# Small bomb-disposal robot

**Who needs it and why**
- Police and army bomb squads, who order one or two at a time and want each set up for them.
- It goes to a suspect object in place of a person, looks at it, picks it up and carries it off.
- Product: a remote-controlled tracked robot with flippers, a jointed arm and a gripper.

**Volume and price**
- 40 a year, built to order in small lots.
- A premium product: reliability comes before price, but tooling must pay for itself at this volume.

**Work**
- Hold 7 kg at full reach, for example a fire extinguisher by its hose.
- Reach 750 mm from the arm's turning axis, and pick things off the ground ahead.
- Grip anything from a cord to 120 mm across.
- Drive at 0.8 m/s, climb a 30° ramp with the load, and cross a 150 mm kerb.
- Work 3 hours on a charge, with batteries changed on site.

**Size and mass**
- At most 500 mm wide, for aisles, and 1,100 mm long with flippers out.
- At most 50 kg, for two people to lift. The arm comes off in one piece.

**Safety and control**
- A latching stop button on the robot. After a stop or a power failure nothing may drop or roll away, and after a stop the operator must still see.
- Views ahead, behind and of the grip.

**Surroundings and interfaces**
- Rain, mud, dust and knocks.
- 24 V supply.
- Two aerials with TNC plugs.

**Maker**
- A small special-vehicle firm with machining, sheet-metal, welding, printing and assembly. Its suppliers cast, forge, mould, extrude, cut gears, heat-treat and build electronics.

# The design

## What the robot must push, lift and hold

The pieces add up to about 41 kg, still to be weighed; a budget of 36 kg would fall 5 kg short. I size with 41 kg plus the 7 kg load: 48 kg, or 470 N.

- **Ramp:** 470 N × sin 30° = 235 N, plus about 40 N of rolling drag. On an 88 mm radius that is 12 N m a side.
- **Turning on the spot, flippers flat:** 0.7 × 470 N × 0.87 m / 4 = 72 N m. Over a track of about 0.35 m that is 205 N, or 18 N m a side, for short spells.
- **Shoulder:** 69 N × 0.86 m = 59 N m for the load. The arm itself adds an estimated 30 to 40 N m.

## Decisions

**1. Wheels and belted flippers, not full-length tracks.** Each corner has a cleated wheel and, outside it, a flipper with its own belt on the same hub. Full-length inner tracks would carry the belly over edges, but they need the space between the wheels where the batteries lie. Two packs 31.5 mm thick moved indoors would widen the robot from 454 to 517 mm, past the limit. The price is an untracked gap of 408 mm between axles.

**2. One motor a side.** A 250 W motor with a 53:1 head drives one hub through 30 and 58 teeth, and an 05B chain takes the drive to the other. This gives 15 N m rated at 107 rpm, and 36 N m peak. If all the peak torque went through the chain, it would pull 36 / 0.0357 = 1.0 kN, against a breaking load of 4.4 kN. The left motor sits at the rear and the right one at the front, so both sides use the same pieces.

**3. Flippers in pairs, with a slip clutch.** Four separate drives would climb rough ground better, but cost two more motors and gearboxes. A 20 mm shaft therefore joins each pair. With a load held ahead, nearly all the weight can rest on the front pair: 470 N × 0.23 m = 108 N m, against 110 N m peak. The worm cannot be driven backwards, so a fall would load its teeth directly. A cone clutch, set to slip at 135 N m, limits that load. If one flipper takes it all, the shaft's 14 mm waists see 16 × 135 / (π × 0.014³) = 250 MPa, which 42CrMo4, quenched and tempered, bears: it yields in shear at about 430 MPa.

**4. One worm gearbox for five axes.** Both flipper shafts, turret, elbow and wrist share a module 2 worm with 28 teeth at 40 mm centres. The shoulder uses the same worm with 42 teeth. Planetary or strain-wave gears waste less, but only a brake would hold the arm. At a 4.8° lead the worm holds it too. Its 45% efficiency is affordable: 100 N m at 15°/s is 26 W, or, with the gearhead's 72%, about 80 W at the shoulder's 120 W motor.

| Axis | Needed | Rated |
|---|---|---|
| Shoulder | 90 to 100 N m | 137 N m |
| Elbow | 37 N m load + about 18 N m arm | 73 N m |
| Wrist | 14 N m load, plus the hand | 50 N m |
| Turret, 30° side slope | about 50 N m | 50 N m |
| Gripper roll, load 100 mm off axis | 7 N m | 10 N m |

On the side slope the turret has nothing in hand: unless the weighed arm asks for less, it needs the elbow's 51:1 gearhead.

At the shoulder's 160 N m peak the worm is pushed by 160 / 0.042 = 3.8 kN. Needle thrust bearings take this, since it exceeds even the 2.85 kN static rating of the worm's 6002 ball bearing.

**5. A forearm beside the upper arm.** A forearm in line with the upper arm would strike it when folding. Set 100 mm to the left, it passes with 55 mm between the tubes, and the elbow turns 270°. The hand returns to the middle plane, so the controller must keep it off the shoulder. The elbow and wrist motors, 36 mm across, lie inside 45 × 3 mm tubes of 6061. At 100 N m such a tube sees 26 MPa, and about three times that beside the 14 mm cable hole. A crossed-roller bearing under the turntable carries the arm's moment.

**6. Parallel jaws on one worm.** Links 62 mm long keep the pads parallel from closed to 140 mm. One worm turns both cranks. At a 5.1° lead it should hold the grip without current, but the jaw motor has no brake, so I must try this under vibration. At 170 N a finger, two pads hold 69 N with a friction of just over 0.2.

**7. A sealed hull with batteries outside.** Two 8 mm side plates, pocketed to 2 mm, stand between a 2 mm floor and a 1.5 mm deck. Extruded noses close the ends and 10 mm cross members carry the flipper gearboxes. Foam under the deck is squeezed from 3 to 2 mm, and a membrane breather relieves pressure. The packs sit in side pods above skids formed by the floor. Each mates with a panel plug as its pod goes on.

**8. A stop that leaves the eyes open.** One contact of the stop button drops the motors' relay and the other cuts the drives' enable line, so the brakes close. Computer, radio and cameras have their own supply. The arm has a separate 12 V converter and bus, so a damaged arm lead leaves radio and tracks working.

**9. Leads that cross moving joints.** The turret turns 304° between stops, so an open cable bow serves it and no slip ring is needed. I estimate a tightest bend of 30 mm radius, under four times the cable's 8 mm, so its bending life needs a test. The hand's leads pass through the wrist's hollow shaft. Only the endless gripper roll has a slip ring.

## Making 40 a year

- **Milled and turned aluminium:** housings, plates and links, with no tooling to repay. 7075 goes where loads are high: hubs, wheels, flipper plates, sockets.
- **Laser-cut sheet:** floor, deck, tray and lids, kept flat.
- **Extrusion:** noses and the shoulder motor's finned cover, which have constant sections.
- **Sintered PA12:** pods and covers with hollow shapes; brass inserts where screws bite.
- **Moulded rubber:** belts, tyres and pads. The belt's guide horns are staggered so that the mould draws.
- **Milled or turned acetal:** sliding and guiding pieces.
- **Steel:** shafts and spur gears; worms and clutch faces are hardened and ground.
- **Bought:** throated bronze worm wheels, motors, bearings, seals, chains, drives, packs, radio and cameras.

## Assembly and service

1. Build the gearboxes on the bench; run in and set the clutches.
2. Fit drives, flipper gearboxes and noses to the floor.
3. Slide each complete side plate over the flipper shafts onto its dowels.
4. Add tray, electronics, pods and deck.
5. Fit wheels, flipper frames, pulleys, belts and outer plates. The idler backs off 13 mm to let the belt on.
6. Stand the arm base on the deck, then add shoulder, upper arm, forearm and hand.

For service, four screws free a battery pod, and eight screws and one plug free the whole arm. With the arm and then the deck off, spanners reach the chain slippers and clutch screws.

## Check against the brief

- **7 kg at full reach:** met ahead and behind with the flippers down, where 32 kg × 0.43 m = 14 kg m holds against about 4 kg m; **missed to the sides**. There, 32 kg × 0.22 m = 7.0 kg m holds against about 6.5 kg m of load and arm, too thin a margin to move with. The controller shortens the reach there, by an amount still to be worked out for each turret angle and tried with 7 kg. In the open the robot can turn on the spot to face its load, but in an aisle it is too long for that, so I ask the buyer whether the shorter reach is enough there.
- **Reach 750 mm:** met, 860 mm. On the ground, with the upper arm at its lowest, 4° below level, that leaves about 320 mm beyond the flippers.
- **Grip to 120 mm:** met, 0 to 140 mm.
- **0.8 m/s:** met, 0.98 m/s.
- **30° ramp:** torque met, 12 of 15 N m; tyre grip to be tested, and arm poses that can't tip it there to be worked out.
- **150 mm kerb:** to be tested. Standing on its flippers, the hull clears about 217 mm.
- **3 hours:** not shown yet. On paper 504 Wh / 130 W = 3.9 h, but the draw is an estimate, and cold or ageing packs hold less. Both are to be tested.
- **Batteries changed on site:** met, with a hex key and the flippers swung out.
- **Width 500 mm, length 1,100 mm:** met, 454 mm and up to 986 mm.
- **50 kg, arm off in one piece:** met, about 41 kg, to be weighed.
- **Stop and power failure:** to be tested. There are brakes on tracks and arm, and worms on arm, flippers and jaws.
- **Three views, 24 V, TNC:** met, with a camera at each end and one on the hand, 25.2 V packs and two TNC jacks.
- **Rain, mud, dust, knocks:** to be tested.
- **Price:** not costed. Quotes must show whether extrusion dies and rubber moulds repay at 40 a year.
- **Set up for each buyer:** partly met. Rails and deck have fixings for accessories, which aren't in the model yet.

Weak spots that stay open:
- On stairs an edge can land on the floor between the axles, where only 19 mm is free under the screw heads. A kerb's edge can too, so the flipper moves that lift the hull over it have to be worked out.
- With a load far ahead, the front flippers must stay down, or the robot tips. The controller therefore allows a far reach only over lowered flippers and keeps them down until the arm is back, so kerbs are crossed with the arm drawn in. The safe reach has still to be worked out and tested.
- The belt's flat run is 9% slower than the tyre (80.2 against 88 mm radius) and scrubs. On long level runs the flippers are lifted a little when the load allows.
- Lifting on the front flippers leaves only 2 N m in hand, before weighing. A loaded lift must confirm it, or the flippers need a stronger drive: a higher ratio alone won't do, since the elbow's 51:1 and the flippers' 66:1 gearheads have the same 110 N m peak.
- Clutch wear needs checking and taking up. Worn below 108 N m, a clutch could let a loaded robot nose down, so a wear test has to set how often its slip torque is measured; each resetting means lifting off arm and deck.

The reach limits, the flipper lock and the clutch's interval belong to the controller and the service plan, so the model that follows doesn't have them. I won't release the robot until the controller's reach limits and flipper lock work, the clutch's interval is set and the buyer has accepted the shorter reach to the sides.

design.py (build123d, millimetres) builds the pieces and their assembly, and ends with product, the parts list, where each made piece names the folder of its shop programs. Its other words: bodies: what moves as one, the first standing still; joins: how the copies of a body hold; joints: a tree, each at 0 in the pose drawn; stops: copies that meet at the end of a range; loops: pins that close a linkage; couples: gears, screws, belts and cables; rolls: how it runs on the floor; cables: drawn only; order: each copy with the way it comes from, and how far; show: about six seconds of the product at work; along: threaded on before the wire is fixed; yearly: how many are made in a year; spec: the ratings, loads, sizes and flows of such a product; drives: what moves each axis; tools: tool points with their payload. Part 1 of 5:

FILE: design.py
"""Tracked bomb-disposal robot: four flippers, a five-axis arm and a parallel gripper. It faces -y."""
import math
from collections import defaultdict

from build123d import *


# ---- Hull
HUB_Y, HUB_Z = 204, 88
HULL_IN, HULL_OUT, NOSE_Y = 94, 102, 260
FLOOR_Z, FLOOR_T, RIM_Z, DECK_T = 23, 2, 144, 1.5
DECK_Z = RIM_Z + DECK_T
FOAM_T, FOAM_GAP, LIP_W, HATCH_Y = 3, 2, 4, 215  # closed-cell foam, squeezed by a third between hard stops
LIP_Z = RIM_Z - FOAM_GAP
DECK_Y, FLOOR_Y = 230, 250
NOSE_LINE = [(FLOOR_Y, FLOOR_Z), (NOSE_Y, 62), (NOSE_Y, 114), (DECK_Y, RIM_Z)]
WALL_X = (HULL_IN + HULL_OUT) / 2
TOP_SCREWS_Y = (-215, -125, -35, 35, 125, 215)
FLOOR_SCREWS_Y = (-200, -70, 70, 200)
NOSE_END_SCREWS = [(254.5, 68), (254.5, 106)]
NOSE_TOP_SCREWS = [(x, 221) for x in (-60, 60)]
NOSE_FLOOR_SCREWS = [(x, 246.5) for x in (-50, 50)]
LAMP_Y, LAMP_Z, LAMP_WINDOW = 235.5, 125.5, (38, 18)
LAMP_PANEL, LAMP_SCREWS = (68, 41), [(-24, 0), (24, 0)]
CAMERA_PLATE_SCREWS = [(x, y) for x in (-28, 28) for y in (-19, 0, 19)]
CROSS_SCREWS_Z, CROSS_DOWEL_Z, CROSS_SCREWS_X = (28.5, 40.5), 34.5, (-60, 60)
POD_Y, POD_Z, POD_DEEP = 113, (FLOOR_Z, 139), 40
POD_SCREWS = [(y, z) for y in (-106, 106) for z in (41, 117)]  # under the pod's middle, so that it fits one way up only
BATTERY_SIZE, BATTERY_Z, BATTERY_ROOM, POD_PLUG, PLUG_BACK = (197, 102, 31.5), 82.5, 1.5, (36, 96), 25
TRAY_Z, TRAY_POSTS = 70, [(x, y) for x in (-68, 68) for y in (-80, 80)]
TRAY_SLOTS = [(-66, -8), (66, -8)]  # the drives' leads pass here, inboard of the chains
DRIVE_X, DRIVE_EARS = 48, [(0, -55), (0, 55)]
RESISTOR_SPOT, RESISTOR_EARS, TRACK_TIE = (42, 116), [(0, -27), (0, 27)], (-56, 88)
BOX_EARS, BOX_SPOTS = [(0, -44), (0, 44)], [(-31, 38), (31, 38)]  # computer and radio
BOARD_SIZE, BOARD_Y = (124, 76), -51
BOARD_SCREWS = [(x, y) for x in (-57, 57) for y in (-33, 33)]
BOARD_PLUGS = {"left battery": (53, -18), "right battery": (-53, -18), "front drive": (54, 10), "rear drive": (-54, 10), "arm": (42, 10), "computer": (-4.5, 33), "stop": (22, 33), "radio": (35, 33),
               "switch": (9, -33), "arm bus": (-42, 33), "drive bus": (-50, 24), "charger": (-22, -33.5)}
ANTENNA_SPOTS, ANTENNA_SCREWS, MOUNT_H = [(-86, 185), (86, 185)], [(0, -11), (0, 11)], 42
ACCESSORY_SCREWS = [(x, y) for x in (-72, 72) for y in (-176, -203)]
STOP_SPOT, SWITCH_SPOT, SOCKET_SPOT, CHARGE_SPOT, BREAKER_SPOT = (20, 174), (28, 105), (-50, 100), (52, 122), (54, 80)  # the stop button lies outside the turret's sweep
BREATHER_SPOT = (40, 20)  # under the arm's base, out of the rain
COAX_X, COAX_TIES, BATTERY_TIE = 70, (158, 76), (50, 9, TRAY_Z + 22)

# ---- Running gear
FLIPPER_LENGTH, PULLEY_R, IDLER_R = 230, 78, 46
TAPER = math.degrees(math.asin((PULLEY_R - IDLER_R) / FLIPPER_LENGTH))
DROOP = {"front": TAPER, "rear": 4.5}
BELT_X, BELT_W, BELT_T, CLEAT_H, CORD = 196, 48, 4, 6, 2.2
BELT_LUGS, PULLEY_LUGS, LUG_W = 62, 36, 12
HORN_H, HORN_Z = 4, 19.3
PLATE_T, PLATE_GAP, PLATE_R = 5, 38, 58
STAR_X, STAR_ANGLE = 128, 15
EDGE_SCREWS, EDGE_LINE = (71, 104, 137, 170), 53.5
SLIDE_X, SLIDE_HALF, SLIDE_TOP, SLIDE_T, SLIDE_W, SLIDE_EYE, SLIDE_EYE_Y = 114.5, 74, PULLEY_R - 0.5, 3, 10, 9, 71
IDLER_IN, IDLER_OUT, BLOCK_ENDS, BLOCK_T = 13, 3, (-6, 13), 1.5  # 13 inward slackens the belt by 26, enough for its horns to pass over both rims
CAP_PCD, CAP_SEAT, CAP_BORE, SHAFT_STEP, SHAFT_END = 52, 221, 18, 198.5, 220.5
SHAFT_WAISTS = [corner for low, high in ((-181, -91), (-77, -40), (91, 181)) for corner in ((20, low), (14, low + 6), (14, high - 6), (20, high))]
TYRE_X, TYRE_W, TYRE_CLEATS = 118, 40, 18
HUB_FLANGE, HUB_PCD, CARRIER_PCD = 86, 47, 70
HUB_BEARINGS, NEEDLES, HUB_KEY, CAP_KEY, CIRCLIP_X, HUB_END = (95, 134, 141), (78, 182), 169, 209.5, 182, 198  # two bearings share the outer seat's load
WEB_T, SPOKE_W = 4, 7  # wheel and pulley have their spokes under the middle of a ribbed rim, and each bears 4 kN
CHAIN_PITCH, SPROCKET_TEETH, SPROCKET_T = 8, 28, 2.5  # ISO 606 05B chain
CHAIN_R = CHAIN_PITCH / 2 / math.sin(math.pi / SPROCKET_TEETH)
CHAIN_X, PLATE_X = HUB_FLANGE - SPROCKET_T / 2, HULL_IN - 3  # the chain's plane, and the face of its slipper's plate
SLIPPER_Y, SLIPPER_TOP, SLIPPER_TRAVEL = -96, 139.5, 40
SLIPPER_STUDS, SLIPPER_SCREWS = [(-10, 72), (10, 72)], [(y, 134) for y in (-26, 0, 26)]
TRACK_MODULE, TRACK_TEETH, TRACK_MOTOR_ANGLE = 1.5, (30, 58), 168
TRACK_CENTRES = TRACK_MODULE * sum(TRACK_TEETH) / 2
TRACK_MOTOR_X, TRACK_MOTOR_PCD = 52, 37
BRACKET_SCREWS, BRACKET_DOWELS = [(-38, y) for y in (-24.5, -11.5, 1.5)], [(-38, -32.5), (-38, 9.5)]  # the dowels set the gears' centres and take the drive's reaction
POST_SIDE, POST_TOP, GUIDE_SCREW = -44, 14.5, -5  # the motor bracket's post, which carries the chain guide

# ---- Worm gearbox: the output is its Z axis, the worm lies along X on the +Y side
WORM_MODULE, WORM_D, WORM_ROOT, WHEEL_TEETH, SHOULDER_TEETH = 2, 24, 0.72, 28, 42
WORM_Y, SHOULDER_WORM_Y = ((WORM_D + WORM_MODULE * teeth) / 2 for teeth in (WHEEL_TEETH, SHOULDER_TEETH))
BARREL_R, BOX_HALF, BOX_FACE, BOX_FRONT, BOX_TOP = 42, 25, 32, 31, 65
BEARING_Z, WHEEL_HALF, WHEEL_FACE, WORM_PIN, END_PLAY = 18, 16, 9, -22, 0.1
WORM_ENDS, WORM_SHOULDERS, WORM_THRUST_H, CAP_SPIGOT = (-41.5, 32.5), (-25, 17), (7.5, 5.75), 8  # at the motor and at the cap
PLATE_PCD, COVER_PCD, WORM_CAP_PCD, MOTOR_PCD, ENCODER_PCD = 73, 54, 33, 22, 35
FLANGE_SCREWS = [(a, b) for a in (-20, 20) for b in (-20, 20)]
FLANGE_T, MOTOR_WEB, OUTPUT_KEY, ENCODER_D, ENCODER_HOLE, ENCODER_PLUG, ENCODER_LEAD = 6, 4, 46, 43, 8, -13, 6.5
CONE_D, CONE_ANGLE, CLUTCH_WEAR, CLUTCH_KEY = 40, 8, 2.5, -1  # the flippers' slip clutch; its cone can follow that far
DISC_COUNT, DISC_H, DISC_Z, WASHER_T = 7, 2.8, BOX_FACE + CLUTCH_WEAR, 4
COLLAR_Z, ADJUSTER_PCD, KEEPER_PCD, FLIPPER_HEAD_PCD, LID_RIM = (62.7, 69.7), 34, 44, 42, 4
CLUTCH_GROOVES = [(19, -BOX_HALF - 1.3, -BOX_HALF), (19, COLLAR_Z[1], COLLAR_Z[1] + 1.3)]  # DIN 471
CLAMP_Y, CLAMP_HALF, CLAMP_SLIT, CLAMP_SCREWS = 29.5, 8, 4.2, (-15, -25.5)
DOG_ANGLES, DOG_Z, BLOCK_SCREWS = (125, 235), 50, [(-6, 52.5), (-6, 60.5)]

# ---- Arm
TURRET_Y, TURRET_ANGLE, TURRET_BOX_Z, TURRET_BOX_ANGLE = -45, -7.5, 200, -70
SHOULDER_Z, UPPER_ARM, FOREARM, FOREARM_SIDE = 380, 320, 330, 100
SHOULDER_ANGLE, ELBOW_ANGLE, WRIST_ANGLE = 43.5, -45, 48.5
RAIL_T, RAIL_SCREWS = 7, (-170, -80, 80, 170)
FRAME_Z, FRAME_TOP, FRAME_HALF = TURRET_BOX_Z + BOX_FACE, 250, (66, 103)
APRON_SCREWS, APRON_H = [(x, 11 - FRAME_HALF[1]) for x in (-22, 22)], 26
HARNESS_POST, HARNESS_EAR, HARNESS_AIMS = 15, (31, -9, 8), (17, 30)  # the harness's clamps under the apron and on the gear case, and how far to the right they aim it
LEG_ROOT, LEG_SPLAY, LEG_W = (62, 91), 30, 26
LEG_TOP_SCREWS, LEG_FOOT_SCREWS = [(-17, 0), (-7, 0)], [(19, -6), (19, 6)]
LEG_SIDE_SCREWS = [(4, 219), (19, 181)]
SLEW_Z, SLEW_H, SLEW_PCD = 241, 15, (45, 83)  # RU66 crossed-roller bearing
TURRET_SWING, STOP_R, STOP_ANGLE, STOP_D = 152, 63, -81, 22  # the turntable's lug meets the stop that far each side of straight ahead
TABLE_Z, FOOT_T, FOOT_SCREWS = 265, 6, [(a, b) for a in (-18, 18) for b in (-38, 38)]
DRIVE_BOX_Z, DRIVE_BOX_SCREWS, PANEL_SCREWS = 210, [(a, b) for a in (-42, 42) for b in (-35, 35)], [(-23, 17), (23, -17)]
BOX_PLATE_SCREWS, ARM_DRIVE_EARS = [(-22, 31), (22, 31)], [(-30, 0), (30, 0)]
BOX_SLOT, BOX_SLOT_Y = (62, 14), -25
BOX_LEADS = {"supply": (-22, 8), "motor": (-10, 7), "encoder": (2, 3), "harness": (21, 8)}  # place in the slot and diameter
SHOULDER_FLAT, SHOULDER_HALF, SHOULDER_FRONT, SHOULDER_LID_PCD = 50, 28, 40, 99
SHOULDER_BORE = 89.5  # the wheel's chamber, which also centres the lids
CASE_DEEP, CASE_WALL, CASE_TEETH = 21, 5, 32
STUB_PIN, STUB_KEY = 6, 37.5
HEAD_Z, HEAD_PCD, NOTCH, NOTCH_Y, NOTCH_LEAD = 21, 66, (7, 9), 46, 22.5  # the shoulder encoder's read head and the way of its lead
CASE_MOTOR = (-54, -30)  # from the worm's axis, seen from the front
CASE_LINE = [(-81, -30), (-68, -57), (9, -57), (25, -41), (25, 7), (10, 22), (-8, 22), (-21, 16), (-31, -5), (-68, -5)]
CASE_SCREWS, FIN_PCD, FIN_LENGTH = [(-22.5, 1), (19, -20), (5, -50)], 45, 170
FIN_LEAD, FIN_TIES = (0, -15.5), (-105, -150)  # the shoulder encoder's lead on its way to the motor's drive
FACET_SCREWS = [(y, z) for y in (-6, 6) for z in (-11, -4, 11)]
BROW_SCREWS, VENT_Z = [(-14.5, -23), (-14.5, 23)], 52
SPLITTER_EARS, SPLITTER_T, SPLITTER_PLUGS = [(-27, -96), (34, -96)], 19, (-12.5, 3.5, 19.5)
CHEEK_Z, CHEEK_T, BRIDGE_X, BRIDGE_T = 33, 10, 56, 8
CHEEK_LINE = [(BRIDGE_X, -26), (BRIDGE_X, 26), (20, 48, 16), (-20, 48, 16), (-48, 20, 16), (-48, -20, 16), (-20, -48, 16), (20, -48, 16)]
CHEEK_SCREWS, BRIDGE_SCREWS_Y = [(-26, 0), (16, 22), (16, -22)], (-16, 16)
TUBE_D, TUBE_END, TUBE_BORE, TUBE_SCREW, UPPER_TUBE_X, FORE_TUBE_X = 45, 44.96, 39, 18, 59, 37
HOOD_X, HOOD_SCREW = 112, 140
HOOD_LEAD, TUBE_CLIPS, FORE_CLIPS = (104, 38), (135, 215), (80, 225)
DRUM_Z, DRUM_PCD, ROOT_Z, ROOT_PCD = (33, 60), 50, 126, 71
DRUM_HUB, DRUM_CLAMP_SCREWS = 40, [(-6, y, 40) for y in (-14.5, 14.5)]
TIE_Z, ROOT_PLUG = (76, 90), (39, 0, 70)

# ---- Hand: X along the tool, Y up, Z toward the robot's right
HAND_HALF, HAND_Y, HAND_X, BULKHEAD = 40, (-36, 56), (-68, 44), (5, 10)
RING_X, PLUG_X, FLANGE_X, FLANGE_PCD = 38, 28, 72, 58
RING_SCREWS_Y, RING_SCREWS_Z = (-13, 10, 33), (-18, 0, 18)
ROLL_TEETH, ROLL_BEARINGS, ROLL_MOTOR_PCD, JAW_MOTOR_PCD = (18, 48), (28, 47), 27, 19
ROLL_Y, ROLL_PIN, ROLL_BORE, ROLL_KEY = sum(ROLL_TEETH) / 2, 10, 34, (15.1, 22.5)  # the roll gear's keys: floor and middle
NUT_X, NUT_THREAD = (11, 15.5), (32, 1)
JAW_MOTOR_X, HOME_R, BULKHEAD_SCREW = 66, 18.5, (7.5, HAND_Y[0], -24)
SLIP_EARS, HAND_LEADS, CAMERA_LEAD = [(0, -16), (0, 16)], (-18, 10), (-45, HAND_Y[1], 20)
SIDE_COVER_SCREWS, HAND_DRIVE_EARS = [(x, y) for x in (-24, 24) for y in (-18, 38)], [(0, -9), (0, 29)]
POST_FOOT, POST_SCREWS, CAMERA_SPOT, CAMERA_TILT = 7, [(-12, 0), (-2, 0)], (-23, 96), 18
CAMERA_SIZE, CAMERA_PIVOT, CAMERA_DIP, CAMERA_SCREWS = (58, 45, 60), (33, -8), 48, [(21, 15), (42, 15)]  # dipped to its stop, the camera looks straight at the pads
TILT_GRIP, TILT_SPRINGS, TILT_SPRING_H = 12, 4, 0.6
BEZEL_SCREWS = [(y, z) for y in (5, 21, 37) for z in (-25, 25)]
JAW_MODULE, JAW_WORM_D, JAW_TEETH = 1.25, 14, 20
JAW_X, JAW_Z, OUTER_PIVOT, LINK, DRIVE_PIN = 98, 19.5, (-12, 21), 62, 7.5
TANG, LINK_T, PALM_IN, PALM_OUT, JAW_PIN, PIN_D = 5, 4, 9.5, 15, 81, 4.96
THRUST_X, THRUST_H = (FLANGE_X, 107.5), 4.5  # an F6-12M thrust bearing at each end of the jaw worm
FINGER_FACE, FINGER_BEND, TIP_SCREW_Z, PAD_T, PAD_SPOT, PAD_ANGLE = 14, (192, -17), 20, 6, (205, 15), 30

TIGHT = 0.01  # M7 in a bore, m5 on a shaft: for pressed bearings, seals and cross pins
BACKLASH, GEAR_FACE = 0.15, {"Hub gear": 8, "Track pinion": 9, "Case gear": 7, "Roll gear": 8, "Roll pinion": 8.5}
CLEARANCE = {2.5: 2.9, 3: 3.4, 4: 4.5, 5: 5.5, 6: 6.6}
CLOSE_M4 = 4.2  # for screws that carry torque in shear
PITCH = {2.5: 0.45, 3: 0.5, 4: 0.7, 5: 0.8, 6: 1, 10: 1.5, 12: 1.5}
KEYWAYS = {10: (3, 6.4), 12: (4, 7.8), 18: (6, 11.8), 20: (6, 12.8), 25: (8, 15.8), 34: (5, 18.2), 35: (8, 19.8)}  # bore: width, and reach from the axis
INSERTS = {3: 6, 4: 8}  # thread: length
X, Y, Z = Vector(1, 0, 0), Vector(0, 1, 0), Vector(0, 0, 1)
BELOW, ABOVE = (Align.CENTER, Align.CENTER, Align.MAX), (Align.CENTER, Align.CENTER, Align.MIN)
CUT, BOTH = Mode.SUBTRACT, (-1, 1)


# ---- Sketches and holes that many pieces use
def polar(radius, angle):
    return radius * math.cos(math.radians(angle)), radius * math.sin(math.radians(angle))


def ring(pcd, count, start=0):
    return [polar(pcd / 2, start + 360 * k / count) for k in range(count)]


def bow(radius, start, span):
    return Edge.make_three_point_arc(*[polar(radius, start + span * k / 2) for k in range(3)])


def at_x(x, spots):
    return [(x, y, z) for y, z in spots]


def at_y(y, spots):
    return [(x, y, z) for x, z in spots]


def at_z(z, spots):
    return [(x, y, z) for x, y in spots]


def shifted(spots, by, angle=0):
    return [tuple((Pos(*by) * Rot(0, 0, angle) * Pos(*spot)).position)[:2] for spot in spots]


def outline(corners, plane=Plane.XY, radius=0):
    """A polygon; a third number rounds that corner."""
    with BuildSketch(plane) as sketch:
        Polygon(*[corner[:2] for corner in corners], align=None)
        for corner in corners:
            if size := corner[2] if len(corner) > 2 else radius:
                fillet(sketch.vertices().sort_by_distance(corner[:2])[0], size)
    return sketch.sketch


def half_section(*corners):
    """Half of a turned piece, as (diameter, z); a third number chamfers that corner."""
    with BuildSketch(Plane.XZ) as sketch:
        Polygon(*[(corner[0] / 2, corner[1]) for corner in corners], align=None)
        for d, z, size in (corner for corner in corners if len(corner) > 2):
            chamfer(sketch.vertices().sort_by_distance((d / 2, z))[0], size)
    return sketch.sketch


def waist(d, least, low, high):
    return [(d, low), (least, low), (least, high), (d, high)]


def pad(width, height, radius, plane=Plane.XY, spots=((0, 0),)):
    with BuildSketch(plane) as sketch:
        with Locations(*spots):
            RectangleRounded(width, height, radius)
    return sketch.sketch


def slot(start, end, width, plane=Plane.XY):
    """Round-ended, along X from tip to tip."""
    with BuildSketch(plane) as sketch:
        with Locations(((start + end) / 2, 0)):
            SlotOverall(end - start, width)
    return sketch.sketch


def teardrop(radius, plane=Plane.XY):
    """The flipper's outline, with that radius at the hub."""
    small = radius - PULLEY_R + IDLER_R
    (ax, ay), (bx, by) = polar(radius, 90 - TAPER), polar(small, 90 - TAPER)
    bx += FLIPPER_LENGTH
    with BuildSketch(plane) as sketch:
        with BuildLine():
            ThreePointArc((ax, ay), (-radius, 0), (ax, -ay))
            Line((ax, -ay), (bx, -by))
            ThreePointArc((bx, -by), (FLIPPER_LENGTH + small, 0), (bx, by))
            Line((bx, by), (ax, ay))
        make_face()
    return sketch.sketch


def windows(inside, outside, spoke, corner, z):
    """The six windows between a wheel's spokes, the first of which lies on +X."""
    with BuildSketch(Plane.XY.offset(z)) as sketch:
        Circle(outside)
        Circle(inside, mode=CUT)
        for angle in (0, 60, 120):
            Rectangle(3 * outside, spoke, rotation=angle, mode=CUT)
        fillet(sketch.vertices(), corner)
    return sketch.sketch


def gear_outline(module, teeth):
    """Involute teeth of 20 degrees; one points along +X."""
    pitch_r, pressure = module * teeth / 2, math.radians(20)
    base, root, tip = pitch_r * math.cos(pressure), pitch_r - 1.25 * module, pitch_r + module

    def half(radius):
        roll = math.acos(min(base / radius, 1))
        return math.degrees(math.pi / 2 / teeth - BACKLASH / 2 / pitch_r + math.tan(pressure) - pressure - math.tan(roll) + roll)

    foot = max(base, root)
    with BuildSketch() as sketch:
        with BuildLine():
            edges = []
            for middle in (360 * k / teeth for k in range(teeth)):
                for side in BOTH:
                    flank = [polar(r, middle + side * half(r)) for r in (foot, (foot + tip) / 2, tip)]
                    edges.append(Edge.make_three_point_arc(*flank))
                    if base > root:
                        edges.append(Edge.make_line(polar(root, middle + side * half(root)), flank[0]))
                edges.append(Edge.make_three_point_arc(*[polar(tip, middle + k * half(tip)) for k in (-1, 0, 1)]))
                edges.append(Edge.make_three_point_arc(*[polar(root, middle + a) for a in (half(root), 180 / teeth, 360 / teeth - half(root))]))
            add(edges)
        make_face()
    return sketch.sketch


def meshing(angle, teeth, toward, mate_teeth):
    """The angle of a tooth of the mate that lies `toward` a gear with a tooth at `angle`."""
    return toward + 180 + ((toward - angle) * teeth + 180) / mate_teeth


def lead_angle(module, pitch_d):
    return math.degrees(math.asin(module / pitch_d))


def worm_lead(module, pitch_d):
    return math.pi * pitch_d * math.tan(math.radians(lead_angle(module, pitch_d)))


def worm_groove(module, pitch_d):
    """One turn of a right-hand worm's groove, which starts on +X at z = 0."""
    root, deep = pitch_d / 2 - 1.25 * module, 2.4 * module
    low, high = WORM_ROOT / 2 * module, WORM_ROOT / 2 * module + deep * math.tan(math.radians(20))
    with BuildPart() as groove:
        with BuildLine() as path:
            Helix(worm_lead(module, pitch_d), worm_lead(module, pitch_d), pitch_d / 2)
        sweep(outline([(root, -low), (root + deep, -high), (root + deep, high), (root, low)], Plane.XZ), path.line, is_frenet=True)
    return groove.part


def tooth_gap(module, worm_d, teeth, z):
    """At height z, the gap on +X that a hob of the worm's shape leaves in its wheel."""
    lead, centres, slope = worm_lead(module, worm_d), (worm_d + module * teeth) / 2, math.tan(math.radians(20))
    pitch_r, core = lead * teeth / 2 / math.pi, worm_d / 2 - 1.25 * module
    low, high = centres - math.sqrt((worm_d / 2 + 1.2 * module) ** 2 - z ** 2), pitch_r + 1.22 * module

    def flank(side, radius):
        def angle(x):  # at which the thread's flank, x from the wheel's axis, crosses that radius
            half = (lead - WORM_ROOT * module + BACKLASH) / 2 - (math.hypot(centres - x, z) - core) * slope + side * lead * math.atan2(z, centres - x) / 2 / math.pi
            swing = math.acos(min(x / radius, 1))
            return half / pitch_r + abs(swing - radius * math.sin(swing) / pitch_r)

        return side * math.degrees(max(angle(low + (radius - low) * k / 40) for k in range(41)))

    flanks = [[polar(r, flank(side, max(r, low + 0.2 * module))) for r in (low, (low + high) / 2, high)] for side in BOTH]
    with BuildSketch(Plane.XY.offset(z)) as sketch:
        with BuildLine():
            for end, points in zip((0, 2), flanks):
                ThreePointArc(*points)
                Line(flanks[0][end], flanks[1][end])
        make_face()
    return sketch.sketch


def throated_disc(module, worm_d, teeth, half):
    """A worm wheel's teeth, which wrap the worm and touch it along lines; one points along +X."""
    with BuildPart() as piece:
        Cylinder(worm_lead(module, worm_d) * teeth / 2 / math.pi + 1.1 * module, 2 * half)
        Torus((worm_d + module * teeth) / 2, worm_d / 2 - module, mode=CUT)
        gap = loft([tooth_gap(module, worm_d, teeth, (half + 0.1) * k / 2) for k in range(-2, 3)], mode=Mode.PRIVATE)
        with PolarLocations(0, teeth, 180 / teeth):
            add(gap, mode=CUT)
    return piece.part


def holes(spots, out, d, depth, lead_in=0):
    """Holes whose mouths lie at the spots and look along `out`."""
    with Locations(*[Plane(spot, z_dir=out).location for spot in spots]):
        Cylinder(d / 2, depth, align=BELOW, mode=CUT)
        if lead_in:
            Cone(d / 2, d / 2 + lead_in, lead_in, align=BELOW, mode=CUT)


def cross_hole(d, z, out=X):
    """Right through a shaft or hub that lies on Z."""
    holes([Z * z + out * 30], out, d, 60)


def through_bore(d, low, high, lead_in=0.5):
    revolve(half_section((0, low), (d + 2 * lead_in, low), (d, low + lead_in), (d, high - lead_in), (d + 2 * lead_in, high), (0, high)), Axis.Z, mode=CUT)


def tapped(spots, out, d, depth, pitches=3):
    """Blind threads, drilled some pitches deeper."""
    holes(spots, out, d, depth)
    holes(spots, out, d - PITCH[d], depth + pitches * PITCH[d])


def dowel_holes(spots, out, d, depth):
    """Blind and reamed, drilled a little deeper."""
    holes(spots, out, d, depth, 0.3)
    holes(spots, out, round(d - 0.2, 1), depth + 0.8)


def insert_holes(spots, out, d):
    """For brass heat-set inserts."""
    holes(spots, out, d + 1, INSERTS[d] + 2.5)


def countersunk(spots, out, d, depth):
    holes(spots, out, CLEARANCE[d], depth, (2.24 * d - CLEARANCE[d]) / 2)  # ISO 10642 head


def keyway(bore, count=1):
    """DIN 6885 keyways through a bore, the first on +X."""
    width, reach = KEYWAYS[bore]
    with PolarLocations(0, count):
        Box(reach, width, 900, align=(Align.MIN, Align.CENTER, Align.CENTER), mode=CUT)


def keyseat(width, length, floor, z, count=1):
    """DIN 6885 seats in a shaft, on +X and, if two, on -X."""
    for side in (1, -1)[:count]:
        with BuildSketch(Plane.YZ.offset(side * floor)) as sketch:
            with Locations((0, z)):
                SlotOverall(length, width, rotation=90)
        extrude(sketch.sketch, amount=side * 10, mode=CUT)


def sleeve(bore, outside, length, edge=0.2):
    with BuildPart() as piece:
        revolve(half_section((bore, 0, edge), (outside, 0, edge), (outside, length, edge), (bore, length, edge)), Axis.Z)
    return piece.part


# ---- Hull
TRACK_MOTOR = shifted([polar(TRACK_CENTRES, TRACK_MOTOR_ANGLE)], (HUB_Y, HUB_Z))[0]
CROSS_T = 10
CROSS_Y = HUB_Y - BARREL_R - CROSS_T / 2
SIDE_SCREWS = [(e * y, z) for e in BOTH for y, z in NOSE_END_SCREWS + [(CROSS_Y, z) for z in CROSS_SCREWS_Z]]
FLOOR_SCREWS = [(s * WALL_X, y) for s in BOTH for y in FLOOR_SCREWS_Y] + [(x, e * y) for e in BOTH for x, y in NOSE_FLOOR_SCREWS]
DECK_SCREWS = [(s * WALL_X, TOP_SCREWS_Y[-1]) for s in BOTH] + [(x, e * y) for e in BOTH for x, y in NOSE_TOP_SCREWS]
RAIL_SPOTS = [(s * WALL_X, TURRET_Y + y) for s in BOTH for y in RAIL_SCREWS]
SLOPE = Plane((0, (NOSE_Y + DECK_Y) / 2, (NOSE_LINE[2][1] + RIM_Z) / 2), x_dir=X, z_dir=(0, 1, 1))


def make_side_plate():
    """X runs along the hull, Y up, Z outward. One piece serves both sides."""
    hubs = [(e * HUB_Y, HUB_Z) for e in BOTH]
    with BuildPart() as piece:
        extrude(outline(NOSE_LINE + [(-y, z) for y, z in NOSE_LINE[::-1]], Plane.XY.offset(HULL_IN)), HULL_OUT - HULL_IN, Z)
        extrude(pad(2 * (HATCH_Y - LIP_W) - 0.4, 2, 0.5, Plane.XY.offset(HULL_IN), [(0, LIP_Z - 1)]), -LIP_W)  # lip for the gasket
        with BuildSketch(Plane.XY.offset(HULL_IN)) as pockets:  # lightening pockets, which leave a land for the chain slipper
            for y, width in ((-129, 34), (-42, 116), (56, 72), (130, 36)):
                with Locations((y, 83.5)):
                    Rectangle(width, 95)
            with Locations((SLIPPER_Y + 1, SLIPPER_STUDS[0][1])):
                Rectangle(32, 20, mode=CUT)
            fillet(pockets.vertices(), 9)
        extrude(amount=6, mode=CUT)
        extrude(pad(66, 13, 6.2, Plane.XY.offset(HULL_IN), [(e * HUB_Y, 43) for e in BOTH] + [(e * 174, 131) for e in BOTH]), 6, mode=CUT)
        holes(at_z(HULL_OUT, hubs), Z, 56, 8, 0.5)
        holes(at_z(HULL_OUT, [spot for hub in hubs for spot in shifted(ring(CARRIER_PCD, 4, 45), hub)]), Z, 5, 8)
        countersunk(at_z(HULL_OUT, SIDE_SCREWS + shifted(BRACKET_SCREWS, TRACK_MOTOR)), Z, 4, 8)
        holes(at_z(HULL_OUT, POD_SCREWS), Z, 4, 8)
        holes(at_z(HULL_OUT, [POD_PLUG]), Z, 16.2, 8, 0.3)
        dowel_holes([(e * CROSS_Y, CROSS_DOWEL_Z, HULL_IN) for e in BOTH], -Z, 4.02, 4)
        dowel_holes(at_z(HULL_IN, shifted(BRACKET_DOWELS, TRACK_MOTOR)), -Z, 5.02, 5)
        holes(at_z(HULL_OUT, shifted(SLIPPER_STUDS, (SLIPPER_Y, 0))), Z, 5, 8, 3.1)  # tapped, and countersunk for ISO 10642 heads
        tapped([(y, RIM_Z, WALL_X) for y in TOP_SCREWS_Y], Y, 4, 9)
        tapped([(y, FLOOR_Z, WALL_X) for y in FLOOR_SCREWS_Y], -Y, 4, 9)
    return piece.part


def nose_section():
    lip = [(HATCH_Y, RIM_Z), (HATCH_Y, LIP_Z), (HATCH_Y - LIP_W, LIP_Z), (HATCH_Y - LIP_W, LIP_Z - 2), (HATCH_Y + 2, 138)]
    inside = [(226, 138), (226, 141), (229, 141), (257, 113), (257, 110.5), (250, 110.5), (250, 102), (257, 102), (257, 73), (250, 73), (250, 63.5), (257, 63.5), (257, 62),
              (249.5, 33.5), (243, 33.5), (243, FLOOR_Z)]
    return outline(NOSE_LINE + lip + inside, Plane.YZ, 0.5)


def make_nose():
    """An extruded section; the tail is the same piece."""
    with BuildPart() as piece:
        extrude(nose_section(), HULL_IN, both=True)
        front = Plane.XZ.offset(-NOSE_Y)
        extrude(pad(*LAMP_WINDOW, 4.5, front, [(0, LAMP_Z)]), 30, mode=CUT)
        extrude(pad(30, 26, 4.5, front, [(0, HUB_Z)]), 30, mode=CUT)
        holes(at_y(NOSE_Y, shifted(CAMERA_PLATE_SCREWS, (0, HUB_Z))), Y, 3, 10)
        holes(at_z(RIM_Z, NOSE_TOP_SCREWS), Z, 4, 6)
        holes([SLOPE.from_local_coords(spot) for spot in LAMP_SCREWS], SLOPE.z_dir, 3, 4)
        tapped(at_z(FLOOR_Z, NOSE_FLOOR_SCREWS), -Z, 3, 7)
        for side in BOTH:
            tapped(at_x(side * HULL_IN, NOSE_END_SCREWS), X * side, 4, 10)
    return piece.part


def make_floor():
    """Its wings are skids under the battery pods."""
    with BuildPart() as piece:
        extrude(pad(2 * HULL_OUT, 2 * FLOOR_Y + 2, 2), FLOOR_T)
        extrude(pad(2 * (HULL_OUT + POD_DEEP - 3), 2 * POD_Y - 6, 6), FLOOR_T)
        units = [spot for s in BOTH for spot in shifted(DRIVE_EARS, (s * DRIVE_X, 0))] + shifted(RESISTOR_EARS, RESISTOR_SPOT)
        holes(at_z(FLOOR_T, FLOOR_SCREWS[:8] + TRAY_POSTS + units + [(x, e * CROSS_Y) for e in BOTH for x in CROSS_SCREWS_X]), Z, CLEARANCE[4], FLOOR_T)
        holes(at_z(FLOOR_T, FLOOR_SCREWS[8:]), Z, CLEARANCE[3], FLOOR_T)
    return piece.part


def make_deck():
    with BuildPart() as piece:
        extrude(pad(2 * HULL_OUT + 3, 2 * DECK_Y, 3), DECK_T)
        mounts = [screw for spot in ANTENNA_SPOTS for screw in shifted(ANTENNA_SCREWS, spot)]
        holes(at_z(DECK_T, DECK_SCREWS + RAIL_SPOTS + ACCESSORY_SCREWS + mounts), Z, CLEARANCE[4], DECK_T)
        holes(at_z(DECK_T, ANTENNA_SPOTS + [BREAKER_SPOT, BREATHER_SPOT]), Z, 12.2, DECK_T)
        holes(at_z(DECK_T, [STOP_SPOT, SWITCH_SPOT, SOCKET_SPOT, CHARGE_SPOT]), Z, 16.2, DECK_T)  # 16 mm panel fittings
    return piece.part


def make_deck_gasket():
    with BuildPart() as piece:
        Box(2 * HULL_IN, 2 * HATCH_Y, FOAM_T, align=ABOVE)
        extrude(pad(2 * (HULL_IN - LIP_W), 2 * (HATCH_Y - LIP_W), 1), FOAM_T, mode=CUT)
    return piece.part


def make_tray():
    with BuildPart() as piece:
        extrude(pad(148, 178, 5), 2)
        extrude(pad(10, 30, 4.5, spots=TRAY_SLOTS), 2, mode=CUT)
        extrude(pad(44, 60, 5, spots=BOX_SPOTS), 2, mode=CUT)
        extrude(pad(96, 52, 5, spots=[(0, BOARD_Y)]), 2, mode=CUT)
        holes(at_z(2, TRAY_POSTS + [ear for spot in BOX_SPOTS for ear in shifted(BOX_EARS, spot)]), Z, CLEARANCE[4], 2)
        holes(at_z(2, shifted(BOARD_SCREWS, (0, BOARD_Y))), Z, CLEARANCE[3], 2)
    return piece.part


def make_power_board():
    with BuildPart() as piece:
        Box(*BOARD_SIZE, 1.6, align=ABOVE)
        holes(at_z(1.6, BOARD_SCREWS), Z, 3.2, 1.6)
    return piece.part


def make_camera_plate():
    with BuildPart() as piece:
        extrude(pad(66, 47, 4), 5)
        extrude(pad(22, 20, 2.5, Plane.XY.offset(2)), 3, mode=CUT)  # seat of the window
        holes([(0, 0, 5)], Z, 12, 5)  # M12 x 0.5 lens mount
        holes(at_z(5, CAMERA_PLATE_SCREWS), Z, CLEARANCE[3], 5)
    return piece.part


def make_lamp_well():
    """A panel on the nose's slope, with a well that closes the notch; it stands in the nose's coordinates."""
    back = Plane.XZ.offset(-LAMP_Y)
    with BuildPart() as piece:
        extrude(pad(LAMP_WINDOW[0] - 0.4, LAMP_WINDOW[1] - 0.4, 4.3, back, [(0, LAMP_Z)]), -28)
        split(bisect_by=SLOPE, keep=Keep.BOTTOM)
        extrude(pad(*LAMP_PANEL, 2, SLOPE), 1.2)
        extrude(pad(LAMP_WINDOW[0] - 3.4, LAMP_WINDOW[1] - 3.4, 3, back.offset(-2), [(0, LAMP_Z)]), -28, mode=CUT)
        holes([SLOPE.from_local_coords((*spot, 1.2)) for spot in LAMP_SCREWS], SLOPE.z_dir, CLEARANCE[3], 1.2)
        holes([(0, LAMP_Y, LAMP_Z + 2)], -Y, 3.5, 2)
    return piece.part


def battery_outline(more=0):
    """One corner is cut off, as a key."""
    a, b = (size / 2 + more for size in BATTERY_SIZE[:2])
    return outline(shifted([(-a, -b), (a, -b), (a, b - 12), (a - 12, b), (-a, b)], (0, BATTERY_Z)), radius=3)


def make_battery_pod():
    middle, height = sum(POD_Z) / 2, POD_Z[1] - POD_Z[0]
    with BuildPart() as piece:
        extrude(pad(2 * POD_Y, height, 5, spots=[(0, middle)]), POD_DEEP - 2)
        chamfer(piece.edges().group_by(Axis.Z)[-1], 2.5)
        extrude(pad(196, 4, 1.5, Plane.XY.offset(POD_DEEP - 2), [(0, 60), (0, 106)]), 2)  # ribs
        extrude(battery_outline(BATTERY_ROOM), BATTERY_SIZE[2] + 2 * FOAM_GAP, Z, mode=CUT)
        extrude(pad(196, 8, 2, spots=[(0, POD_Z[0])]), POD_DEEP - 8, mode=CUT)  # only the walls stand on the skid, so its knocks pass by the pack
        extrude(pad(8, 60, 2, spots=[(e * 106.5, middle - 2) for e in BOTH]), POD_DEEP - 6, mode=CUT)
        extrude(pad(72, 20, 3, Plane.XZ.offset(-POD_Z[1]), [(e * 39, 17) for e in BOTH]), 1.5, mode=CUT)  # two sunk panels on top, with a rib between them
        holes(at_z(POD_DEEP, POD_SCREWS), Z, CLEARANCE[4], POD_DEEP)
        holes(at_z(POD_DEEP, POD_SCREWS), Z, 8, POD_DEEP - 5)
    return piece.part


def make_battery_pad():
    with BuildPart() as piece:
        extrude(battery_outline(), FOAM_T, Z)
        holes(at_z(FOAM_T, [POD_PLUG]), Z, 22, FOAM_T)
        extrude(pad(92, 76, 6, spots=[(-39, BATTERY_Z)]), FOAM_T, mode=CUT)
    return piece.part


def make_antenna_mount():
    with BuildPart() as piece:
        revolve(half_section((0, 0), (32, 0, 0.5), (32, 17), (41, 17, 1), (41, 33, 1), (28, 33), (28, MOUNT_H, 4), (0, MOUNT_H)), Axis.Z)
        with BuildSketch():
            RegularPolygon(19, 6, major_radius=False)
        extrude(amount=MOUNT_H, mode=Mode.INTERSECT)
        holes([(0, 0, MOUNT_H)], Z, 12, 12)  # M12 x 1 for the TNC jack
        holes([(0, 0, MOUNT_H)], Z, 11, MOUNT_H)  # the SMA plug of its pigtail passes
        tapped(at_z(0, ANTENNA_SCREWS), -Z, 4, 10)
    return piece.part


def motor_seat(back):
    """On a flange whose face is z = 0: the spigot round the worm's thrust bearing, and the gearmotor's pilot and screw holes."""
    revolve(half_section((0, 0), (31.96, 0), (31.96, 7.5, 0.3), (0, 7.5)), Axis.Z)
    holes([(0, 0, 7.5)], Z, 29, 7.5)
    holes(at_z(7.5, ring(MOTOR_PCD, 4)), Z, 8.2, 7.5)  # room for the countersink
    holes([(0, 0, -back)], -Z, 37, back - MOTOR_WEB)
    holes([(0, 0, -MOTOR_WEB)], -Z, 16, 2.2, 0.3)
    holes([(0, 0, 0)], Z, 11, MOTOR_WEB)
    countersunk(at_z(0, ring(MOTOR_PCD, 4)), Z, 3, MOTOR_WEB)


def make_cross_member():
    """Carries a flipper gearbox and its motor; its low wings pass under the chains."""
    low = FLOOR_Z - (HUB_Z - WORM_Y)
    half = [(HULL_IN, low), (HULL_IN, low + 22), (50, low + 22, 12), (25, 25)]
    with BuildPart() as piece:
        extrude(outline(half + [(-c[0], *c[1:]) for c in half[::-1]]), CROSS_T, -Z)
        motor_seat(CROSS_T)
        holes(at_z(0, FLANGE_SCREWS), Z, CLEARANCE[4], CROSS_T)
        holes(at_z(-CROSS_T, FLANGE_SCREWS), -Z, 8, CROSS_T - FLANGE_T)
        for side in BOTH:
            tapped([(side * HULL_IN, low + z - FLOOR_Z, -CROSS_T / 2) for z in CROSS_SCREWS_Z], X * side, 4, 10)
            dowel_holes([(side * HULL_IN, low + CROSS_DOWEL_Z - FLOOR_Z, -CROSS_T / 2)], X * side, 4 - TIGHT, 6.5)  # these line the hubs up with the gearbox
        tapped([(x, low, -CROSS_T / 2) for x in CROSS_SCREWS_X], -Y, 4, 8)
    return piece.part


def make_motor_bracket():
    with BuildPart() as piece:
        extrude(outline([(-45, -39), (-25, -39), (23, -18), (23, 23), (-20, 23), (-45, 16)], radius=4), 6, Z)
        extrude(pad(12, 52, 3, spots=[(POST_SIDE + 6, POST_TOP - 26)]), HULL_IN - TRACK_MOTOR_X)
        holes([(POST_SIDE, GUIDE_SCREW, CHAIN_X - TRACK_MOTOR_X)], -X, 4, 12)
        holes([(POST_SIDE, y, 17) for y in (-26, -11.5, 3)], -X, 11, 12)  # lightening
        holes([(0, 0, 0)], -Z, 28, 6, 0.5)
        countersunk(at_z(6, ring(TRACK_MOTOR_PCD, 4, 45)), Z, 3, 6)
        tapped(at_z(HULL_IN - TRACK_MOTOR_X, BRACKET_SCREWS), Z, 4, 10)
        dowel_holes(at_z(HULL_IN - TRACK_MOTOR_X, BRACKET_DOWELS), Z, 5 - TIGHT, 9.5)
    return piece.part


def make_chain_guide():
    """Sits on the motor bracket's post, in whose coordinates it stands, and carries the chain's upper run."""
    top = round(HUB_Z + CHAIN_R - 3.6 - TRACK_MOTOR[1], 1)
    line = [(0, GUIDE_SCREW - 6, 1), (0, POST_TOP, 2.7), (16, POST_TOP, 1), (16, top - 1, 1), (10, top, 20), (-6, top, 20), (-14, top - 2, 1), (-14, 12, 1), (-8, 6, 3), (-8, GUIDE_SCREW - 6, 1)]
    with BuildPart() as piece:
        extrude(outline([(POST_SIDE + x, y, r) for x, y, r in line]), 4, both=True)
        holes([(POST_SIDE, GUIDE_SCREW, 0)], X, CLEARANCE[4], 8)
    return piece.part


# ---- Running gear: z is the distance from the robot's middle plane
def make_hub_carrier():
    (inner, outer, _), seat = HUB_BEARINGS, 47 - TIGHT
    with BuildPart() as piece:
        revolve(half_section((seat, inner, 0.5), (55.96, inner, 0.5), (55.96, HULL_OUT), (84, HULL_OUT, 0.3), (84, HULL_OUT + 5, 1), (52, HULL_OUT + 5),
                             *waist(52, 50, 113, 131), (52, 153, 0.5), (seat, 153, 0.5), (seat, outer), (45, outer), (45, inner + 7), (seat, inner + 7)), Axis.Z)  # seats for 6807 bearings
        holes(at_z(HULL_OUT + 5, ring(104, 4)), Z, 42, 5)
        holes(at_z(HULL_OUT + 5, ring(CARRIER_PCD, 4, 45)), Z, CLEARANCE[5], 5)
    return piece.part


def make_hub():
    start, end, cup = NEEDLES[0], HUB_END, 25.94  # press seats for HK2012 needle cups and a 20 x 26 seal
    with BuildPart() as piece:
        revolve(half_section((cup, start, 0.5), (34.96, start, 0.5), (34.96, HUB_FLANGE), (58, HUB_FLANGE, 0.3), (58, HUB_FLANGE + 6, 0.3), (38.5, HUB_FLANGE + 6),
                             (38.5, HUB_BEARINGS[0]), (35, HUB_BEARINGS[0]), *waist(35, 31, 104, 131), (35, 148), (34.96, 149), (34.96, end, 1), (cup, end, 0.5), (cup, NEEDLES[1]),
                             (25, NEEDLES[1]), (25, start + 12), (cup, start + 12)), Axis.Z)
        revolve(half_section((33, CIRCLIP_X), (36, CIRCLIP_X), (36, CIRCLIP_X + 1.6), (33, CIRCLIP_X + 1.6)), Axis.Z, mode=CUT)  # DIN 471 groove
        keyseat(8, 25, 14.5, HUB_KEY)
        holes(at_z(HUB_FLANGE, ring(HUB_PCD, 4, 45)), -Z, 4, 6)
        holes(at_z(HUB_FLANGE, ring(HUB_PCD, 4, -14) + ring(HUB_PCD, 4, 14)), -Z, 7.5, 6)
    return piece.part


def make_seal_runner():
    return sleeve(35, 40, 5.7, 0.4)


def make_sprocket():
    with BuildPart() as piece:
        with BuildSketch():
            Circle(CHAIN_R + 2)
            with PolarLocations(CHAIN_R, SPROCKET_TEETH):
                Circle(2.6, mode=CUT)
                Polygon((-1, -2.4), (2.5, -3.8), (2.5, 3.8), (-1, 2.4), align=None, mode=CUT)
            Circle(17.65, mode=CUT)
        extrude(amount=SPROCKET_T)
        holes(at_z(SPROCKET_T, ring(HUB_PCD, 4, 45)), Z, CLEARANCE[4], SPROCKET_T)
        holes(at_z(SPROCKET_T, ring(50, 4, -15) + ring(50, 4, 15)), Z, 9, SPROCKET_T)
    return piece.part


def make_chain_slipper():
    """It presses the chain's upper run down between the undriven sprocket and the chain guide. Its travel takes up 16 of chain, which is two links."""
    low = HUB_Z + CHAIN_R + 3.6
    with BuildPart() as piece:
        half = [(34, low, 20), (47, SLIPPER_TOP - 3, 1.5), (47, SLIPPER_TOP, 1)]
        extrude(outline(half + [(-x, y, r) for x, y, r in half[::-1]], Plane.XY.offset(PLATE_X)), 10, -Z)
        holes(at_z(PLATE_X, SLIPPER_SCREWS), Z, 4, 10)
    return piece.part


def make_slipper_plate():
    """Two lock nuts clamp it to the inside of the side plate; a spanner reaches them with the deck off."""
    foot = SLIPPER_STUDS[0][1] - 7
    with BuildPart() as piece:
        half = [(17, foot), (17, SLIPPER_TOP - 24), (33, SLIPPER_TOP - 12), (33, SLIPPER_TOP)]
        with BuildSketch(Plane.XY.offset(PLATE_X)):
            add(outline(half + [(-x, y) for x, y in half[::-1]], radius=3))
            with Locations(*shifted(SLIPPER_STUDS, (0, SLIPPER_TRAVEL / 2))):
                SlotCenterToCenter(SLIPPER_TRAVEL, CLEARANCE[5], rotation=90, mode=CUT)
        extrude(amount=HULL_IN - PLATE_X)
        countersunk(at_z(HULL_IN, SLIPPER_SCREWS), Z, 4, HULL_IN - PLATE_X)
    return piece.part


def make_hub_gear():
    with BuildPart() as piece:
        extrude(gear_outline(TRACK_MODULE, TRACK_TEETH[1]), GEAR_FACE["Hub gear"], Z)
        Cylinder(29, 12.5, align=ABOVE)
        holes([(0, 0, 0)], -Z, 76, 5)
        holes([(0, 0, 12.5)], Z, 35, 12.5, 0.5)
        holes(at_z(12.5, ring(HUB_PCD, 4, 45)), Z, CLOSE_M4, 12.5)
        holes(at_z(12.5, ring(HUB_PCD, 4, -14) + ring(HUB_PCD, 4, 14)), Z, 7.5, 12.5)
        holes(at_z(GEAR_FACE["Hub gear"], ring(67, 16)), Z, 7.5, 3)
    return piece.part


def spur_gear(module, teeth, face, hub_d, hub, bore, screw=0):
    """Teeth from z = 0 up, and a hub under them; with `screw`, a keyway and a set screw that bears on the key."""
    with BuildPart() as piece:
        extrude(gear_outline(module, teeth), face, Z)
        Cylinder(hub_d / 2, hub, align=BELOW)
        through_bore(bore, -hub, face, 0.3)
        if screw:
            keyway(bore)
            holes([(hub_d / 2, 0, -hub / 2)], X, screw, hub_d / 2)
    return piece.part


def make_track_pinion():
    face = GEAR_FACE["Track pinion"]
    with BuildPart() as piece:
        add(spur_gear(TRACK_MODULE, TRACK_TEETH[0], face, 24, 11, 12, 3))
        holes(at_z(face, ring(30, 10, 18)), Z, 5.2, face)
    return piece.part


def make_wheel():
    """Its hub reaches back over the hub carrier."""
    face, inside, (low, high) = TYRE_X + TYRE_W, 2 * PULLEY_R - 3.6, (TYRE_X + (TYRE_W + side * WEB_T) / 2 for side in BOTH)
    with BuildPart() as piece:
        revolve(half_section((54, low, 0.5), (inside, low), (inside, TYRE_X, 0.5), (2 * PULLEY_R, TYRE_X, 0.5), (2 * PULLEY_R, face, 1), (44, face), (44, HUB_KEY, 0.5), (35, HUB_KEY, 0.5),
                             (35, face - 4, 0.5), (54, face - 4)), Axis.Z)
        revolve(half_section((58, high), (inside, high), (inside, face), (58, face)), Axis.Z, mode=CUT)
        extrude(windows(32, PULLEY_R - 9, SPOKE_W, 7, low), WEB_T, mode=CUT)
        keyway(35)
    return piece.part


def cleat_line(height):
    return [(-4.5, height - 0.5), (4.5, height - 0.5), (3, height + CLEAT_H), (-3, height + CLEAT_H)]


def make_tyre():
    with BuildPart() as piece:
        with BuildSketch():
            Circle(PULLEY_R + BELT_T)
            with PolarLocations(0, TYRE_CLEATS):
                Polygon(*cleat_line(PULLEY_R + BELT_T), align=None)
            Circle(HUB_Z, mode=Mode.INTERSECT)
            Circle(PULLEY_R, mode=CUT)
        extrude(amount=TYRE_W / 2, both=True)
    return piece.part


def make_pulley():
    face, inside, (low, high) = BELT_X - PLATE_GAP / 2 + 1, 2 * PULLEY_R - 8, (BELT_X + side * WEB_T / 2 for side in BOTH)
    with BuildPart() as piece:
        revolve(half_section((35, HUB_KEY, 0.5), (44.9, HUB_KEY, 1), (44.9, face), (2 * PULLEY_R, face, 0.5), (2 * PULLEY_R, face + 36, 0.5), (2 * PULLEY_R - 4, face + 36), (2 * PULLEY_R - 4, face + 27),
                             (inside, face + 27), (inside, high), (48, high, 0.5), (48, CIRCLIP_X), (35, CIRCLIP_X, 0.3)), Axis.Z)
        revolve(half_section((53, face), (inside, face), (inside, low), (53, low)), Axis.Z, mode=CUT)
        holes(at_z(face, ring(2 * PULLEY_R + 2.4, PULLEY_LUGS)), -Z, 8, 26)  # pockets for the belt's lugs
        extrude(windows(29, PULLEY_R - 10, SPOKE_W, 7, low), WEB_T, mode=CUT)
        keyway(35)
    return piece.part

def along_belt(run):
    """The place on the belt's inner face, its Y outward, that far along the cords from the back of the pulley."""
    big, small, wrap = PULLEY_R + CORD, IDLER_R + CORD, math.radians(90 + TAPER)
    straight = FLIPPER_LENGTH * math.cos(math.radians(TAPER))
    side, run = math.copysign(1, run), abs(run) * 2 * (big * wrap + straight + small * (math.pi - wrap))
    if run < big * wrap:
        return Rot(0, 0, 90 - side * math.degrees(run / big)) * Pos(0, PULLEY_R)
    if run < big * wrap + straight:
        return Rot(0, 0, 90 - side * (90 + TAPER)) * Pos(side * (run - big * wrap), PULLEY_R)
    return Pos(FLIPPER_LENGTH, 0) * Rot(0, 0, 90 - side * math.degrees(wrap + (run - big * wrap - straight) / small)) * Pos(0, IDLER_R)


def belt_horns(side):
    """The guide horns on one edge, which run beside pulley, slide rails and idler. They stand between the lugs and out of step with the other edge's, so the mould draws."""
    with BuildSketch(Plane.XY.offset(side * HORN_Z)) as sketch:
        with Locations(*[along_belt((k + side / 2) / BELT_LUGS) for k in range(1 - BELT_LUGS // 2, BELT_LUGS // 2, 2)]):
            Polygon((-2, -HORN_H), (2, -HORN_H), (3.5, 0.5), (-3.5, 0.5), align=None)
    return sketch.sketch


def make_belt_cord():
    """It stands on the mould's floor, at the belt's inboard edge."""
    with BuildPart() as piece:
        extrude(teardrop(PULLEY_R + CORD + 0.5, Plane.XY.offset(-BELT_W / 2)), BELT_W - 3, Z)
        extrude(teardrop(PULLEY_R + CORD - 0.5), BELT_W / 2, both=True, mode=CUT)
    return piece.part


def belt_outside():
    lugs = [along_belt(k / BELT_LUGS) for k in range(1 - BELT_LUGS // 2, BELT_LUGS // 2 + 1)]
    with BuildPart() as piece:
        with BuildSketch():
            add(teardrop(PULLEY_R + BELT_T))
            with Locations(*lugs[::2]):
                Polygon(*cleat_line(BELT_T), align=None)
            add(teardrop(PULLEY_R), mode=CUT)
        extrude(amount=BELT_W / 2, both=True)
        with BuildSketch():  # drive lugs
            with Locations(*[lug * Pos(0, 0.5) for lug in lugs]):
                Circle(3)
        extrude(amount=LUG_W / 2, both=True)
        for side in BOTH:
            extrude(belt_horns(side), BELT_W / 2 - HORN_Z, Z * side)
    return piece.part


def make_belt():
    """Moulded round its band of aramid cords."""
    with BuildPart() as piece:
        add(belt_outside())
        add(make_belt_cord(), mode=CUT)
    return piece.part


PLATE_SCREWS = [(x, side * y) for side in BOTH for x, y in shifted([(s, EDGE_LINE) for s in EDGE_SCREWS], (0, 0), -TAPER)]
PLATE_TIP = FLIPPER_LENGTH + PLATE_R - PULLEY_R + IDLER_R
SLIDE_SCREWS = [(e * (SLIDE_HALF - SLIDE_EYE / 2), SLIDE_EYE_Y) for e in BOTH]


def flipper_plate(bore, boss, floor, cap_screws):
    """Pocketed on its show side, which leaves a rim and a six-armed star of ribs."""
    back, front = FLIPPER_LENGTH + BLOCK_ENDS[0] - IDLER_IN, FLIPPER_LENGTH + BLOCK_ENDS[1] + IDLER_OUT
    with BuildPart() as piece:
        extrude(teardrop(PLATE_R), PLATE_T, Z)
        with BuildSketch(Plane.XY.offset(PLATE_T)) as pockets:
            add(teardrop(PLATE_R - 9))
            Circle(boss / 2, mode=CUT)
            add(slot(back - 3, PLATE_TIP + 5, 14), mode=CUT)
            with Locations((STAR_X, 0)):
                for angle in (STAR_ANGLE, 90, -STAR_ANGLE):
                    Rectangle(500, 4, rotation=angle, mode=CUT)
            for face in pockets.faces():
                add(face, mode=CUT)
                core = face.outer_wire().offset_2d(-3.3, Kind.ARC)
                add(Face(core.offset_2d(3.3, Kind.ARC), face.inner_wires()))
        extrude(amount=floor - PLATE_T, mode=CUT)
        holes([(0, 0, PLATE_T)], Z, bore, PLATE_T, 0.5)
        holes(at_z(PLATE_T, PLATE_SCREWS), Z, CLEARANCE[4], PLATE_T)
        extrude(slot(back, front, 8.2), PLATE_T, mode=CUT)  # way of the tension block
        holes([(PLATE_TIP, 0, PLATE_T / 2)], X, 3.2, PLATE_TIP - front + 2)
        if cap_screws:
            holes(at_z(PLATE_T, ring(CAP_PCD, 6, 30)), Z, 4, PLATE_T)
    return piece.part


def make_outer_plate():
    return flipper_plate(32, 70, 1.5, True)


def make_inner_plate():
    return flipper_plate(50, 64, 1.2, False)


def make_tension_block():
    """Slides in a plate and covers its slot. A screw from the plate's tip draws it outward; the axle's screw then clamps it."""
    back, front = BLOCK_ENDS
    with BuildPart() as piece:
        extrude(slot(back, front, 8, Plane.XY.offset(0.2)), PLATE_T - 0.2)
        extrude(slot(back - IDLER_IN - IDLER_OUT - 1, front + IDLER_OUT + 2, 12, Plane.XY.offset(PLATE_T)), BLOCK_T)
        holes([(0, 0, PLATE_T + BLOCK_T)], Z, 5.3, PLATE_T + BLOCK_T)
        holes([(front, 0, PLATE_T / 2)], X, 3, front)
    return piece.part


def make_plate_bush():
    with BuildPart() as piece:
        revolve(half_section((45.3, -0.8, 0.5), (56, -0.8), (56, 0), (50.08, 0), (50.08, PLATE_T + 1, 0.5), (45.3, PLATE_T + 1, 0.3)), Axis.Z)
    return piece.part
